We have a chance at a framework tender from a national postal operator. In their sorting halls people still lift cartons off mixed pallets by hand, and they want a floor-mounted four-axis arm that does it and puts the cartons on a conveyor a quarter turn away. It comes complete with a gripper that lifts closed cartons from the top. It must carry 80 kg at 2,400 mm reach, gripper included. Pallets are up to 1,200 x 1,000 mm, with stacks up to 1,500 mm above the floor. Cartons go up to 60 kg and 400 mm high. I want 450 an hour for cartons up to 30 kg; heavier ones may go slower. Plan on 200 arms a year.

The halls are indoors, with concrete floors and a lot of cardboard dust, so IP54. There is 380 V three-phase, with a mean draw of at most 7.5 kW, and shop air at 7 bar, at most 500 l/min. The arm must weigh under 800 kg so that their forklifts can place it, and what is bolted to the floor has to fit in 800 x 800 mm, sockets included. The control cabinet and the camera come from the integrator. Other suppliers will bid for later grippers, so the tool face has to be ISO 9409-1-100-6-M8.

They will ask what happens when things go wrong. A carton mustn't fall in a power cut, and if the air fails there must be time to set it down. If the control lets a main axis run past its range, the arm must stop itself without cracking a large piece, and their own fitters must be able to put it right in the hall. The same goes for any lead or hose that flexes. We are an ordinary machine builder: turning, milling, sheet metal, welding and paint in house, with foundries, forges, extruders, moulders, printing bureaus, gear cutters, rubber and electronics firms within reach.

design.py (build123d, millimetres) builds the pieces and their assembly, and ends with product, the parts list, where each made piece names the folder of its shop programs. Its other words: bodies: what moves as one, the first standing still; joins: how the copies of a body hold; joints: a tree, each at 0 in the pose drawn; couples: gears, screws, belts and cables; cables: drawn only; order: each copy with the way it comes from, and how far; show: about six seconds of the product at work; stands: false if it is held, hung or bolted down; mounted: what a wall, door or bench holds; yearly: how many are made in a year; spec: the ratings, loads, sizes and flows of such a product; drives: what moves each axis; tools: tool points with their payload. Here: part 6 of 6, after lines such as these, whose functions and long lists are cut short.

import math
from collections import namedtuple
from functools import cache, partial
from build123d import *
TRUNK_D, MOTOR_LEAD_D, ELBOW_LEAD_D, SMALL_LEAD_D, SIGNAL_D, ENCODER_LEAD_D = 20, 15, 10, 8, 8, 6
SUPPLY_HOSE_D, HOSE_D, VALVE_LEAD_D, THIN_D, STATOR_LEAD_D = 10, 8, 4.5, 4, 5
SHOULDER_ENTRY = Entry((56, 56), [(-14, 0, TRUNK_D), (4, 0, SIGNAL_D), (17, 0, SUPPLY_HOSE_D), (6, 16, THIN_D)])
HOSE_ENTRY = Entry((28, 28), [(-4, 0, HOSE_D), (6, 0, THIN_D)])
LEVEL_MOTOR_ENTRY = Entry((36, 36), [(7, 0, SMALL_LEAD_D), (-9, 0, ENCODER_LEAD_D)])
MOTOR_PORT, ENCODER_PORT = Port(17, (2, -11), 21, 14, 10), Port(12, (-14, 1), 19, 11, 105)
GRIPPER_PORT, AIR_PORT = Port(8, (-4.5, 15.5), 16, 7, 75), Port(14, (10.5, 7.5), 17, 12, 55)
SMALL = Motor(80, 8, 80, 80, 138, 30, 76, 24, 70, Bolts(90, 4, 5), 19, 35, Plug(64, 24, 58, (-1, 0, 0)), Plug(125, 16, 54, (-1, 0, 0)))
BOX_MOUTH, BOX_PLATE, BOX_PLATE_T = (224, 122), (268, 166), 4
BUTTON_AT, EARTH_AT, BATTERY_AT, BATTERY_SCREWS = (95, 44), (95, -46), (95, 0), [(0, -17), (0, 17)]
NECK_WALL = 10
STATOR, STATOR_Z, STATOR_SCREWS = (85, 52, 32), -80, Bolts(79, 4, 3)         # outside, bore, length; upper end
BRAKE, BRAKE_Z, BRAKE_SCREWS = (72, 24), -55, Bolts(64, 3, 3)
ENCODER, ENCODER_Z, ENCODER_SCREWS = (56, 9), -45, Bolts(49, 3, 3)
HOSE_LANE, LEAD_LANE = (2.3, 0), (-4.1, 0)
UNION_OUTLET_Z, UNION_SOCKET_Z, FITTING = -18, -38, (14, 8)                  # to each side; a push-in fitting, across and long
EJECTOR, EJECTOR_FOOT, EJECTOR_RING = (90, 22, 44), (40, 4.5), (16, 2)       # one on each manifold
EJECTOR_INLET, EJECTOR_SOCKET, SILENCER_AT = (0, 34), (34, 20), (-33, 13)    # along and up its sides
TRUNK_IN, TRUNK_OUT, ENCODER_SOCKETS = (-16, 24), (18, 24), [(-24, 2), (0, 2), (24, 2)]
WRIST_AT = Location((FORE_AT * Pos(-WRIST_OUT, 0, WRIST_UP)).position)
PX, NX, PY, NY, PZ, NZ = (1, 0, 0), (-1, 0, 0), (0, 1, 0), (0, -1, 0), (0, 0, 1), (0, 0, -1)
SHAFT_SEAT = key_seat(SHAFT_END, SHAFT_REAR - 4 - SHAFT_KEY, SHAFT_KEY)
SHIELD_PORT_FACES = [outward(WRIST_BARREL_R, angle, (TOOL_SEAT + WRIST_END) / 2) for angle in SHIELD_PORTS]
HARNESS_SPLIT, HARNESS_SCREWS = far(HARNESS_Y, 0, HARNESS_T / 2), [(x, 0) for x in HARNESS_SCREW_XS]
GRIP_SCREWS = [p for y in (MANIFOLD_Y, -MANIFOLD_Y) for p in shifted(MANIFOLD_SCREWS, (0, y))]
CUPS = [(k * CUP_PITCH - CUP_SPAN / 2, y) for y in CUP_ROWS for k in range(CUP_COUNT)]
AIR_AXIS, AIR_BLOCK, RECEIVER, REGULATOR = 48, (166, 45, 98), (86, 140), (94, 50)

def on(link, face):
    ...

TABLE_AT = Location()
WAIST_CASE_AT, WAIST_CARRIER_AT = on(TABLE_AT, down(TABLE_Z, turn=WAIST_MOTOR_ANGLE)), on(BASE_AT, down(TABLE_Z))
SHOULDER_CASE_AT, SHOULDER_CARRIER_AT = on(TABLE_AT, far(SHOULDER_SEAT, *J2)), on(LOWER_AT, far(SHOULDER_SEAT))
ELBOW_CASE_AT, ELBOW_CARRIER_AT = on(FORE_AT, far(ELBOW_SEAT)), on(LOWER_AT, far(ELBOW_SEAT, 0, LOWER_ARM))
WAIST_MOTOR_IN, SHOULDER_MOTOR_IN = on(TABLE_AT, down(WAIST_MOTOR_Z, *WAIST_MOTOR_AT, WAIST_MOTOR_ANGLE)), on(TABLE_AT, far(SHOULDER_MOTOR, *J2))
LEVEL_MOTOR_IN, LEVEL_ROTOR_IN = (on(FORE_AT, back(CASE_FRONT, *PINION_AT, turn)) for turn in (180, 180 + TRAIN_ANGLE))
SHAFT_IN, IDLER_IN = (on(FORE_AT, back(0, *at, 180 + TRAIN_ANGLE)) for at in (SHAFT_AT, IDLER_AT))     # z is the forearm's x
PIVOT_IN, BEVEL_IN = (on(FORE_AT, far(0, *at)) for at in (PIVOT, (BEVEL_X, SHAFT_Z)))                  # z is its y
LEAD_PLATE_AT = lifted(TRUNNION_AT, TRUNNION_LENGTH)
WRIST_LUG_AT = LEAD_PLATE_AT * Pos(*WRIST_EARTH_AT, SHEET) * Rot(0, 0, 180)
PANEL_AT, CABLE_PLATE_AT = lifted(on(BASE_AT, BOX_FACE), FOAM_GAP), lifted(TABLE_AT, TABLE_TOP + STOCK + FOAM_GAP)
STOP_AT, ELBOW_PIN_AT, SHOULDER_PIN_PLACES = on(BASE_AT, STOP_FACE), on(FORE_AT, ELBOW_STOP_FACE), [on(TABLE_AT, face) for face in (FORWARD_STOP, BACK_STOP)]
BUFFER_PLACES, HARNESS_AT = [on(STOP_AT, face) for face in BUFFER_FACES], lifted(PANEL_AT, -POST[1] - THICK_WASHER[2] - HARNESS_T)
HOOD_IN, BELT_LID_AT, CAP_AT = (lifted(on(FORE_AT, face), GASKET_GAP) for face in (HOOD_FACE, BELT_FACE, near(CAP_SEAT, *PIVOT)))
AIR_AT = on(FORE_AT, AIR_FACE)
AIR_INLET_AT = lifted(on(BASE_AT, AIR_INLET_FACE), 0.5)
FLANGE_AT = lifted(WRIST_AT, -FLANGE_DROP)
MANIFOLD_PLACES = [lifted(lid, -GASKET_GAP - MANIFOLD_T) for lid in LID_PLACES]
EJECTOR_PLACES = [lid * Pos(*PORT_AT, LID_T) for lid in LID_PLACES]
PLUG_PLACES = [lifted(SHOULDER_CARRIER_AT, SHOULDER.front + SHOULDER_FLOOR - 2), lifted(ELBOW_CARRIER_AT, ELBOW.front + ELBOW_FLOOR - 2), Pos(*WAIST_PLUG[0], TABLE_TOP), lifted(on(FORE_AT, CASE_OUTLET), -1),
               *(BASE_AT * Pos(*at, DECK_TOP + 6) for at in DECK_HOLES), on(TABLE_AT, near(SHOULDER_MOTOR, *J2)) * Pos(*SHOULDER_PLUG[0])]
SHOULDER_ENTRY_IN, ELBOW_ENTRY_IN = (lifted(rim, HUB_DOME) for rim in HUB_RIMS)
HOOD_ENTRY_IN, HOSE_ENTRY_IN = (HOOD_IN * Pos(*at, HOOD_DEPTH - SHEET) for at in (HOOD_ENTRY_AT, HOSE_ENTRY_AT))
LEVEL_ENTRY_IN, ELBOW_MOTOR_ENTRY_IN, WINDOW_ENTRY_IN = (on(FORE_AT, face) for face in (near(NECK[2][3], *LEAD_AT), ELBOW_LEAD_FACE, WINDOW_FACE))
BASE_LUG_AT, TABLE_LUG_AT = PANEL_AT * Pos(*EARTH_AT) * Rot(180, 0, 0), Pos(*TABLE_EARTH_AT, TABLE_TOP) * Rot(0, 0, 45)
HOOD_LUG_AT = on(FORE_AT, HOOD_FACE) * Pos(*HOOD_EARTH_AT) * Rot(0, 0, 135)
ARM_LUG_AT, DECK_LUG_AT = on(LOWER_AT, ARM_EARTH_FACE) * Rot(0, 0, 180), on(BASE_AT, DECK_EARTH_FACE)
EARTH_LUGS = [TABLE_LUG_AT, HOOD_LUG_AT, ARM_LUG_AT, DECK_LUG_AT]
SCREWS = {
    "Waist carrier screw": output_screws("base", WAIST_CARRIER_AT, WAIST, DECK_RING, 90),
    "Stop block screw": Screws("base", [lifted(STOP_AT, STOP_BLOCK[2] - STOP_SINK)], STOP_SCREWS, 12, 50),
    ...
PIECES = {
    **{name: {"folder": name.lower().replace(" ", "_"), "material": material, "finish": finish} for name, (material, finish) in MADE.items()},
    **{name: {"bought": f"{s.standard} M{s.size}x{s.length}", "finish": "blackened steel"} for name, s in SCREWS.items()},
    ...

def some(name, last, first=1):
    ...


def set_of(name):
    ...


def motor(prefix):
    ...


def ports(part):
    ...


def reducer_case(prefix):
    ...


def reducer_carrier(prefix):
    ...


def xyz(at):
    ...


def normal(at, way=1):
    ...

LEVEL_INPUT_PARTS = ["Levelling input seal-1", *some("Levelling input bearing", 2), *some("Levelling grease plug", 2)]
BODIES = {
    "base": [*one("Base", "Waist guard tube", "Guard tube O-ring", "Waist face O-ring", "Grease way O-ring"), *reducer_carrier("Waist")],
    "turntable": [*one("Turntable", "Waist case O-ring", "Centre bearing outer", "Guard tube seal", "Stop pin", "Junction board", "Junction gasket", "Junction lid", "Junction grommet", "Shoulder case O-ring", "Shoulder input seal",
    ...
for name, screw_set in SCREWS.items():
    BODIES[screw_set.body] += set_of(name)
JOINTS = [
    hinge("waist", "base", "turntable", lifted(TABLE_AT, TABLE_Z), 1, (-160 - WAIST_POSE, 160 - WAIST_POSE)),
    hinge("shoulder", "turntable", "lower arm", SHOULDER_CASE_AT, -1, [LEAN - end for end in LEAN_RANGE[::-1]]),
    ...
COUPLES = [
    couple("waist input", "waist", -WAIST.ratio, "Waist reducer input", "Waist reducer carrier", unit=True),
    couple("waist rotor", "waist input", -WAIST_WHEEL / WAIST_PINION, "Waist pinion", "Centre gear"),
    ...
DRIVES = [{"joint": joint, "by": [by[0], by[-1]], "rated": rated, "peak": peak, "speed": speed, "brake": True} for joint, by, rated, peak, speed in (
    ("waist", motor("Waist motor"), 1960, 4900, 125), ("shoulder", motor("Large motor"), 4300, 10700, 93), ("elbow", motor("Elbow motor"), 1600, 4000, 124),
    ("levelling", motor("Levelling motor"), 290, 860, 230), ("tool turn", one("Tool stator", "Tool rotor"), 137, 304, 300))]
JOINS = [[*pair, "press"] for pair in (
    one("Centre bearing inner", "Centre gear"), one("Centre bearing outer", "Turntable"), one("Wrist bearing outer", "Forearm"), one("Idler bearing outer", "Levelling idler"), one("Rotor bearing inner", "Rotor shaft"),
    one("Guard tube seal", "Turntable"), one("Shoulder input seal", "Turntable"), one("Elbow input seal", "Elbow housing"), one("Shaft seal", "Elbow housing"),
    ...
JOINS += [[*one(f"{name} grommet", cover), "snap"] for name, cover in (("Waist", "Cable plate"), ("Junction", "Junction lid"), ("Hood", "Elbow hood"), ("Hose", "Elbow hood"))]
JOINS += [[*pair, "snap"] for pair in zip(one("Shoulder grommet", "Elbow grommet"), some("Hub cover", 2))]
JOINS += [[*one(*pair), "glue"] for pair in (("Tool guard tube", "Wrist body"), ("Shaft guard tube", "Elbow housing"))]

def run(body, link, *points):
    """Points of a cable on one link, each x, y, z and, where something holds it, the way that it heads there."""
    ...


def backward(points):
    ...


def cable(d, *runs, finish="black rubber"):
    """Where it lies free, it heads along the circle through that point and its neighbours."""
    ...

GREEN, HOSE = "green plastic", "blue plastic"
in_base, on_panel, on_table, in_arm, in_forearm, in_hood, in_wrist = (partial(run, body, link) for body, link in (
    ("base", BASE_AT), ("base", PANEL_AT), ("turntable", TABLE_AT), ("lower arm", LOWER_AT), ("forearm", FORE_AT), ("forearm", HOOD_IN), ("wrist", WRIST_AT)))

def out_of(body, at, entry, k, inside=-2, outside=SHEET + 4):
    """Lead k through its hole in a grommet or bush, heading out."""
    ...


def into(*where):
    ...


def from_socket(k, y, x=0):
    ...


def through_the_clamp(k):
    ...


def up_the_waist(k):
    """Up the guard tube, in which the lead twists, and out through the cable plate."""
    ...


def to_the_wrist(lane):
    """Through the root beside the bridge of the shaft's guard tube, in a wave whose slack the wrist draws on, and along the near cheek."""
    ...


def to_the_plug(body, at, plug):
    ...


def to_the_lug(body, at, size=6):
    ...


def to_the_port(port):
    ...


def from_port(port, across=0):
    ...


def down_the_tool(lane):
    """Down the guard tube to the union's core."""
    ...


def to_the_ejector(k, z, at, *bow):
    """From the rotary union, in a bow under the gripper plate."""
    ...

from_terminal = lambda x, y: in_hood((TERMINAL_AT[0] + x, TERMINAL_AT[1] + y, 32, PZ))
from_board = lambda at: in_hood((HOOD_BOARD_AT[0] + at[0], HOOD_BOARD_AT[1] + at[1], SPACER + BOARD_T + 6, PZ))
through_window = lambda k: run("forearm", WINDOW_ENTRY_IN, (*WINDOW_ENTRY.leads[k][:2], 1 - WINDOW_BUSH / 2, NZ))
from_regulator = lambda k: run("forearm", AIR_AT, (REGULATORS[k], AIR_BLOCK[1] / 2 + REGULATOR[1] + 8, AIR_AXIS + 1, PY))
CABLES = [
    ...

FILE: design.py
    cable(ENCODER_LEAD_D, from_board(ENCODER_SOCKETS[1]), in_hood((-28, 28, 43), (-40, 3, 41)), through_window(3), in_forearm((-281, 3, 233), (-280, 2, 231)),
          out_of("forearm", LEVEL_ENTRY_IN, LEVEL_MOTOR_ENTRY, 1, -NECK_WALL, 2), in_forearm((-274.5, -86, 186, (-3, -1, 0.4))), to_the_plug("forearm", LEVEL_MOTOR_IN, SMALL.encoder_plug)),
    # To the plugs of the tool drive, and its tails
    cable(SMALL_LEAD_D, from_terminal(-8, 0), in_hood((12, -23, 69), (-26, -26, 57)), through_window(4), in_forearm((-343, -9, 280), (-434, -29, 275)), to_the_wrist(-12), in_wrist((82, -103, 30)), to_the_port(MOTOR_PORT)),
    cable(THIN_D, from_board(ENCODER_SOCKETS[0]), in_hood((-49, 30, 40), (-54, 11, 42)), through_window(5), in_forearm((-329, 33, 280), (-374, -16, 283)), to_the_wrist(14), in_wrist((68, -104, 56), (-5, -110, 54)), to_the_port(ENCODER_PORT)),
    cable(STATOR_LEAD_D, from_port(MOTOR_PORT, -3), in_wrist((0, -60, -7, PY), (-2, -43, -17), (-2, -40.5, -26, NZ), (-2, -40.5, STATOR_Z, NZ))),
    cable(3, from_port(MOTOR_PORT, 3), in_wrist((5, -34, -28), (5, -32, -40, NZ), (5, -32, BRAKE_Z, NZ))),
    cable(THIN_D, from_port(ENCODER_PORT), in_wrist((-5, -36, -10), (-3, -30.5, -30, NZ), (-3, -29.5, ENCODER_Z - 4, NZ))),
    # To the gripper
    cable(VALVE_LEAD_D, from_terminal(-8, -14), in_hood((18, -37, 66), (-4, -40, 66)), through_window(6), in_forearm((-352, 3, 286), (-437, -30, 294)), to_the_wrist(7), in_wrist((78, -104, 49)), to_the_port(GRIPPER_PORT)),
    cable(HOSE_D, from_regulator(0), in_forearm((-262, 259, 394), (-287, 263, 349)), into("forearm", HOSE_ENTRY_IN, HOSE_ENTRY, 0), through_window(7), in_forearm((-375, -3, 281), (-412, -21, 282)), to_the_wrist(-2),
          in_wrist((45, -107, 40)), to_the_port(AIR_PORT), finish=HOSE),
    cable(VALVE_LEAD_D, from_port(GRIPPER_PORT), in_wrist((-6, -2, 1)), down_the_tool(LEAD_LANE)),
    cable(HOSE_D, from_port(AIR_PORT), in_wrist((5, -33, 16, PY), (3, -7, 4)), down_the_tool(HOSE_LANE), finish=HOSE),
    cable(THIN_D, run("forearm", AIR_AT, (10, AIR_BLOCK[1] / 2, 16, PY)), in_forearm((-194, 186, 391), (-256, 251, 344)), into("forearm", HOSE_ENTRY_IN, HOSE_ENTRY, 1), in_hood((-9, -41, 85)), backward(from_terminal(8, -22))),
    *(cable(HOSE_D, to_the_ejector(k, UNION_OUTLET_Z, EJECTOR_INLET, (-45, -90, -22)), finish=HOSE) for k in (0, 1)),
    *(cable(THIN_D, to_the_ejector(k, UNION_SOCKET_Z, EJECTOR_SOCKET, (-28, -72, -39))) for k in (0, 1)),
    # Release button and battery
    cable(3, on_panel((BUTTON_AT[0], BUTTON_AT[1] + 3, BOX_PLATE_T - 28, NZ), (70, 45, -72), (-33, 38, -75)), backward(from_socket(0, 36, 8)), finish="red plastic"),
    cable(3, on_panel((BUTTON_AT[0], BUTTON_AT[1] - 3, BOX_PLATE_T - 28, NZ), (78, 40, -65), (-21, 34, -78)), backward(from_socket(0, 31, 12)), finish="blue plastic"),
    cable(3, on_panel((*BATTERY_AT, -30, NZ), (76, 8, -56)), backward(from_socket(2, 16, 8)), finish="red plastic"),
    # Earth
    cable(THIN_D, from_socket(1, -36, 10), on_panel((6, -40, -33), (35, -47, -29), (45, -48, -21)), to_the_lug("base", BASE_LUG_AT, 8), finish=GREEN),
    cable(THIN_D, from_socket(0, -36, 8), on_panel((-62, -36, -112)), in_base((-44, -215, 80), (-8, -165, 170)), to_the_lug("base", DECK_LUG_AT), finish=GREEN),
    cable(THIN_D, from_socket(1, -24, 8), through_the_clamp(4), in_base((0, -111, 102)), up_the_waist(4), on_table((-29, -23, 496), (-90, 25, 496), (-98, 94, 452)), to_the_lug("turntable", TABLE_LUG_AT), finish=GREEN),
    cable(THIN_D, from_socket(1, -24, -8), through_the_clamp(5), in_base((-16, -144, 113)), up_the_waist(6), on_table((-64, 95, 558), (-230, 279, 621), (-320, 315, 642)), into("lower arm", SHOULDER_ENTRY_IN, SHOULDER_ENTRY, 3),
          in_arm((47, 105, -41), (40, 95, -43)), to_the_lug("lower arm", ARM_LUG_AT), finish=GREEN),
    cable(THIN_D, from_terminal(8, 18), in_hood((73, -16, 90), (88, -14, 30)), to_the_lug("forearm", HOOD_LUG_AT), finish=GREEN),
    cable(3, from_terminal(-8, -26), in_hood((24, -47, 57), (7, -48, 59)), through_window(8), in_forearm((-346, 34, 277), (-387, 23, 273)), to_the_wrist(-20),
          run("wrist", WRIST_LUG_AT, (-86, -51, 8), (-24, 0, 2.5, PX), (-13, 0, 3, PX)), finish=GREEN),
]


# ---------------------------------------------------------------- Order of assembly
def put(copies, at=None, travel=40, way=1):
    """The copies come against the normal of at, or along it if way is -1."""
    copies = [copies] if isinstance(copies, str) else copies
    return {"put": [c if c[0] == "@" or c[-1].isdigit() else c + "-1" for c in copies], **({"from": normal(at, way), "travel": travel} if at else {})}


def screw_in(name, face=None):
    s = SCREWS[name]
    copies = set_of(name) if face is None else set_of(name)[face * len(s.points):(face + 1) * len(s.points)]
    return put(copies, s.faces[face or 0], s.length + 2)


def screw_in_from_side(copies, name, out, side):
    """Screws that come sideways along y, and then along their axis."""
    return {"put": copies, "path": [[round(out * v, 3) for v in normal(SCREWS[name].faces[0])], [0, side, 0]]}


def group(name, *steps):
    return {"group": name, "steps": list(steps)}


def reducer(prefix, *more):
    return put([*reducer_case(prefix), *reducer_carrier(prefix), f"{prefix} reducer input", *more])


def sealed_reducer(prefix, at, k):
    return reducer(prefix), put(f"{prefix} case O-ring", at, 30, -1), put([f"{prefix} face O-ring", f"Grease way O-ring-{k}"], at, 10)


def bearing(prefix, k=1):
    return [f"{prefix} bearing inner-{k}", f"{prefix} bearing outer-{k}"]


def covered(gasket, lid, at, travel=20):
    return put(gasket, at, travel), put(lid, at, travel)


def stop_pin(prefix, at, k=1):
    return put(f"{prefix} stop pin-{k}", at, 75), put(f"{prefix} bumper-{k}", at, 30)


def earthed(k, screws):
    return put(f"Earth lug-{k}", EARTH_LUGS[k - 1], 10), put(f"Lock washer-{k}", EARTH_LUGS[k - 1], 10), screw_in(screws)


def gripper_half(k):
    return (group(f"manifold {k}", put(f"Manifold-{k}"), *covered(f"Manifold gasket-{k}", f"Manifold lid-{k}", UP), screw_in("Manifold lid screw", k - 1), *covered(f"Ejector O-ring-{k}", f"Ejector-{k}", UP),
                  screw_in("Ejector screw", k - 1), put(some("Suction cup", k * len(CUPS), (k - 1) * len(CUPS) + 1), UP, 15, -1)),
            group(f"tube {k}", put(f"Gripper tube-{k}"), put([f"Crush sleeve-{n}" for n, (x, _) in enumerate(GRIP_SCREWS, 1) if (x > 0) == (k == 1)], UP, 60)))


UP = TABLE_AT
ORDER = [
    group("waist reducer", *sealed_reducer("Waist", WAIST_CASE_AT, 1), put("Centre gear", UP), screw_in("Centre gear screw"), put(bearing("Centre"), UP)),
    group("turntable", put("Turntable"), put("Guard tube seal", UP, 100, -1), put("@waist reducer", UP, 100, -1), screw_in("Waist case screw"),
          put("Stop pin", UP, 50, -1), screw_in("Stop pin screw"), put(["Grease nipple-1", "Grease plug-3"], UP, 20)),
    group("waist", put("Base"), put(some("Grease plug", 8, 5), UP, 70), put("Gallery plug", AIR_INLET_AT, 20), put("Air inlet", AIR_INLET_AT), put("Waist guard tube", UP, 90), put("Guard tube O-ring", UP, 170),
          put("@turntable", UP, 200), screw_in("Waist carrier screw"), *earthed(4, "Base earth screw")),
    put("@waist"), group("waist stop", put("Stop block"), put("Stop dowel", STOP_AT, 25, -1), *(put(f"Buffer-{k}", at, 15) for k, at in enumerate(BUFFER_PLACES, 1))),
    put("@waist stop", STOP_AT), screw_in("Stop block screw"), *(step for k, at in enumerate(SHOULDER_PIN_PLACES, 1) for step in stop_pin("Shoulder", at, k)),
    group("connector plate", put("Connector plate"), put(some("Harness post", 2), PANEL_AT, 10, -1), screw_in("Post screw"),
          *(put(copies, PANEL_AT, 10, -1) for copies in (some("Saddle washer", 2), "Harness saddle", some("Saddle washer", 4, 3))), screw_in("Harness saddle screw"),
          put("Harness cap", on(HARNESS_AT, HARNESS_SPLIT), 20), screw_in("Harness cap screw"),
          put(["Socket", "Arm socket", "Signal socket"], PANEL_AT), screw_in("Socket screw"), put("Encoder battery", PANEL_AT, 20, -1), screw_in("Battery screw"),
          put("Brake release button", PANEL_AT), put("Earth washer", PANEL_AT, 10), screw_in("Earth screw"),
          *(put(name, BASE_LUG_AT, 15) for name in ("Base earth lug", "Base lock washer", "Earth nut"))),
    group("waist motor", put(motor("Waist motor")), put("Waist pinion", WAIST_MOTOR_IN, 70), put("Large end washer", WAIST_MOTOR_IN, 10), screw_in("Waist pinion screw")),
    put("Waist motor O-ring", UP, 10), put("@waist motor", UP, 90), screw_in("Waist motor screw"),

    group("shoulder reducer", *sealed_reducer("Shoulder", SHOULDER_CASE_AT, 2)), put("@shoulder reducer", SHOULDER_CASE_AT, 80), screw_in("Shoulder case screw"),
    put("Shoulder input seal", SHOULDER_CASE_AT, 110, -1), put(["Grease nipple-2", "Grease plug-9"], SHOULDER_CASE_AT, 100, -1), put(motor("Large motor"), SHOULDER_CASE_AT, 160, -1), screw_in("Shoulder motor screw"),
    put("Bonded seal-1", SHOULDER_CASE_AT, 80), put("Shoulder input screw", SHOULDER_CASE_AT, 120), put("Lower arm", SHOULDER_CASE_AT, 60), screw_in("Shoulder output screw"), put("Grease plug-1", SHOULDER_CASE_AT, 140),
    put(some("Arm plug", 4), SHOULDER_CASE_AT, 15, -1), put(some("Arm plug", 8, 5), SHOULDER_CASE_AT, 15),

    group("elbow reducer", *sealed_reducer("Elbow", ELBOW_CASE_AT, 3)),

    group("elbow", put("Elbow housing"), put("@elbow reducer", ELBOW_CASE_AT, 70), screw_in("Elbow case screw"), put("Elbow input seal", ELBOW_CASE_AT, 100, -1), put("Grease nipple-3", ELBOW_CASE_AT, 90, -1),
          put(motor("Elbow motor"), ELBOW_CASE_AT, 130, -1), screw_in("Elbow motor screw"), put("Bonded seal-2", ELBOW_CASE_AT, 60), put("Elbow input screw", ELBOW_CASE_AT, 95), *stop_pin("Elbow", ELBOW_PIN_AT),
          put("Lead bush", LEVEL_ENTRY_IN, 20), put("Elbow lead bush", ELBOW_MOTOR_ENTRY_IN, 20), put("Grease nipple-4", ELBOW_CASE_AT, 20), put("Grease plug-4", PLUG_PLACES[3], 15)),
    put("@elbow", ELBOW_CASE_AT, 60, -1), screw_in("Elbow output screw"), put("Grease plug-2", ELBOW_CASE_AT, 80),

    # The shaft goes over the guard tube and guides all that follows; it all comes out again after the nut
    group("guard tube", put("Tool guard tube"), put("Edge bush", UP, 10)), group("rotor shaft", put("Rotor shaft"), put(bearing("Rotor"), UP, 135, -1)),
    group("shield", put("Bearing shield"), put("Shield seal", UP, 20, -1), *(put(f"Shield plug-{k}", on(WRIST_AT, face), 10) for k, face in enumerate(SHIELD_PORT_FACES, 1))),
    group("wave generator", put("Wave generator"), put("@shield", UP, 30), put(bearing("Shield"), UP, 15)),
    group("wrist", put("Wrist body"), put("@guard tube", UP, 120, -1), put("@rotor shaft", UP, 180, -1), put("Rotor keeper", UP, 170, -1), put(["Tool encoder", "Tool encoder ring"], UP, 170, -1), screw_in("Encoder screw"),
          put("Rotor spacer-1", UP, 160, -1), put(["Tool brake", "Tool brake hub"], UP, 160, -1), screw_in("Brake screw"), put("Rotor spacer-2", UP, 135, -1), put(["Tool stator", "Tool rotor"], UP, 135, -1), screw_in("Stator screw"),
          put("@wave generator", UP, 100, -1), put("Rotor nut", UP, 65, -1), put("Spline O-ring", UP, 80, -1), put(["Circular spline", "Cross roller bearing", "Flexspline"], UP, 85, -1), screw_in("Tool case screw")),
    group("lead plate", put("Lead plate"), put(ports("socket"), LEAD_PLATE_AT, 20, -1), put(ports("socket nut"), LEAD_PLATE_AT, 15)),
    group("levelling reducer", reducer("Levelling", "Levelling rear seal", *LEVEL_INPUT_PARTS)),
    group("belt drive", put(some("Pulley", 2)), {"put": ["Belt-1"], "in_place": "wound"}),
    group("forearm", put("Forearm"), put("@wrist", UP, 200, -1), put("@levelling reducer", PIVOT_IN, 120), screw_in("Levelling case screw"), screw_in("Levelling output screw"),
          put(bearing("Wrist"), PIVOT_IN, 70, -1), put("Trunnion", PIVOT_IN, 80, -1), put("@lead plate", PIVOT_IN, 60, -1), put("Cable clamp", PIVOT_IN, 50, -1), screw_in("Trunnion screw"),
          put(["Bevel gearbox case", "Bevel gearbox input", "Bevel gearbox output"], PIVOT_IN, 190), put("@belt drive", PIVOT_IN), put(some("End washer", 4, 3), PIVOT_IN, 20),
          screw_in("Bevel pulley screw"), screw_in("Reducer pulley screw"), put(set_of("Bevel gearbox screw"), PIVOT_IN, 55), put("Forearm dowel", SHAFT_IN, 20)),
    put("@forearm", SHAFT_IN, 40, -1), put(some("Forearm washer", 6), SHAFT_IN, 10),
    screw_in_from_side(some("Forearm screw", 3), "Forearm screw", 46, 150), screw_in_from_side(some("Forearm screw", 6, 4), "Forearm screw", 46, -150),

    # The guard tube, held at its end and in the forearm's bridge, leads the shaft's nose into the gearbox, whose open pulley is turned until the square enters
    put("Shaft guard tube", SHAFT_IN, 600), put("Shaft seal", SHAFT_IN, 90),
    group("levelling shaft", put("Levelling shaft"), *(put(bearing("Shaft", k), SHAFT_IN, 70) for k in (1, 2)), put("Wheel key", on(SHAFT_IN, SHAFT_SEAT[0]), 15)),
    put("@levelling shaft", SHAFT_IN, 600), put("Bearing keeper", SHAFT_IN, 60), screw_in("Keeper screw"), put("Levelling wheel", SHAFT_IN, 60), put("End washer-2", SHAFT_IN, 25), screw_in("Levelling wheel screw"),
    *covered("Belt gasket", "Belt lid", PIVOT_IN), screw_in("Belt lid screw"),
    group("idler", put("Levelling idler"), put(bearing("Idler"), SHAFT_IN, 20)), put("Idler pin", SHAFT_IN, 50), put("@idler", SHAFT_IN), put("Idler washer", SHAFT_IN, 25), screw_in("Idler screw"),
    group("levelling motor", put(motor("Levelling motor")), put("Levelling motor O-ring", SHAFT_IN)),
    put("@levelling motor", SHAFT_IN, 45, -1), screw_in_from_side(set_of("Levelling motor screw"), "Levelling motor screw", 160, -150),
    put("Levelling pinion", SHAFT_IN, 55), put("End washer-1", SHAFT_IN, 25), screw_in("Levelling pinion screw"),
    *covered("Gear case gasket", "Gear case lid", SHAFT_IN), screw_in("Gear case screw"),
    put(["Air unit", *some("Regulator knob", 2)], AIR_AT), screw_in("Air unit screw"),

    group("hub", put("Output hub"), put(["Output hub seal", "Output hub O-ring"], UP, 20)), put("@hub", UP, 55, -1), put("Tool flange", UP, 30, -1), screw_in("Flange screw"),
    put(["Flange dowel", "Centring ring"], UP, 20, -1), put("Gripper plate", UP, 20, -1), put(some("Gripper washer", 6), UP, 10, -1), screw_in("Gripper screw"),
    put(["Rotary union housing", "Rotary union core"], UP, 30, -1), screw_in("Union screw"),
    # The gripper is built on the bench and goes on in one piece; its hoses and leads plug into the rotary union
    *gripper_half(1), *gripper_half(2),
    group("gripper", put("@tube 1"), put("@manifold 1", UP, 40, -1), put("@tube 2", UP), put("@manifold 2", UP, 40, -1), screw_in("Manifold screw")),
    put("@gripper", UP, 60, -1), screw_in("Gripper release screw"),

    # The finished leads are laid in and plugged, the covers pass over their plugs, and the split grommets close round them
    put("Connector gasket", PANEL_AT, 20), put(some("Gasket spacer", 6), PANEL_AT, 20), put("@connector plate", PANEL_AT, 130), screw_in("Connector plate screw"),
    put("Cable gasket", UP, 20), put(some("Gasket spacer", 8, 7), UP, 20), put("Cable plate", UP, 20), screw_in("Cable plate screw"), put("Waist grommet", UP, 15), *earthed(1, "Turntable earth screw"),
    put("Junction board-1", UP, 60), screw_in("Turntable board screw"), *covered("Junction gasket", "Junction lid", UP), screw_in("Junction lid screw"), put("Junction grommet", UP, 15),
    put("Window bush", HOOD_IN, 15), put(some("Board spacer", 4), HOOD_IN, 15), put("Junction board-2", HOOD_IN, 15), screw_in("Elbow board screw"), put("Terminal block", HOOD_IN, 15), screw_in("Terminal screw"),
    *earthed(2, "Elbow earth screw"), *earthed(3, "Arm earth screw"), put(some("Trunk clamp", 2), HOOD_IN, 60), screw_in("Trunk clamp screw"),
    *covered("Hood gasket", "Elbow hood", HOOD_IN, 50), screw_in("Hood screw"), *covered(some("Hub gasket", 2), some("Hub cover", 2), HOOD_IN), screw_in("Hub cover screw"),
    put(["Shoulder grommet", "Elbow grommet", "Hood grommet", "Hose grommet"], HOOD_IN, 15),
    put("Wrist earth lug", CAP_AT, 50), put("Wrist lock washer", CAP_AT, 50), screw_in("Wrist earth screw"), put(ports("plug"), CAP_AT, 45), *covered("Cap gasket", "Wrist cap", CAP_AT), screw_in("Wrist cap screw"),
]


def reach(seconds, waist, shoulder, elbow, turn):
    """A move of the four commanded axes; the levelling servo keeps the cups flat."""
    return {"move": {"waist": waist, "shoulder": shoulder, "elbow": elbow, "levelling": -shoulder - elbow, "tool turn": turn}, "seconds": seconds}


product = {
    "name": "Four-axis depalletizing robot arm",
    "yearly": 200,
    "pieces": PIECES,
    "bodies": BODIES,
    "joins": JOINS,
    "joints": JOINTS,
    "couples": COUPLES,
    "drives": DRIVES,
    "tools": [{"on": "Tool flange-1", "at": xyz(FLANGE_AT), "payload_kg": 80}],     # with the gripper
    "cables": CABLES,
    "order": ORDER,
    "show": [reach(1.1, 0, 22, 16, 0), reach(0.9, 0, 0, 0, 0), reach(1.7, -170, 8, -8, 90), reach(1, -170, 46, 0, 90), reach(0.8, -170, 8, -8, 90), reach(1.7, 0, 0, 0, 0)],
    "stands": False,
    "mounted": ["Base-1"],
    "spec": {"grams": 686000, "volts": 380, "watts": 7500, "ip": 54, "mates": [["Tool flange-1", "PCD 100"]],
             "flows": [{"of": "air", "bar": 0.6, "in": xyz(MANIFOLD_PLACES[0] * Pos(*CUPS[0], -2)), "out": xyz(EJECTOR_PLACES[0] * Pos(SILENCER_AT[0], EJECTOR[1] / 2 - 2, SILENCER_AT[1])), "bore": 4}]},
}
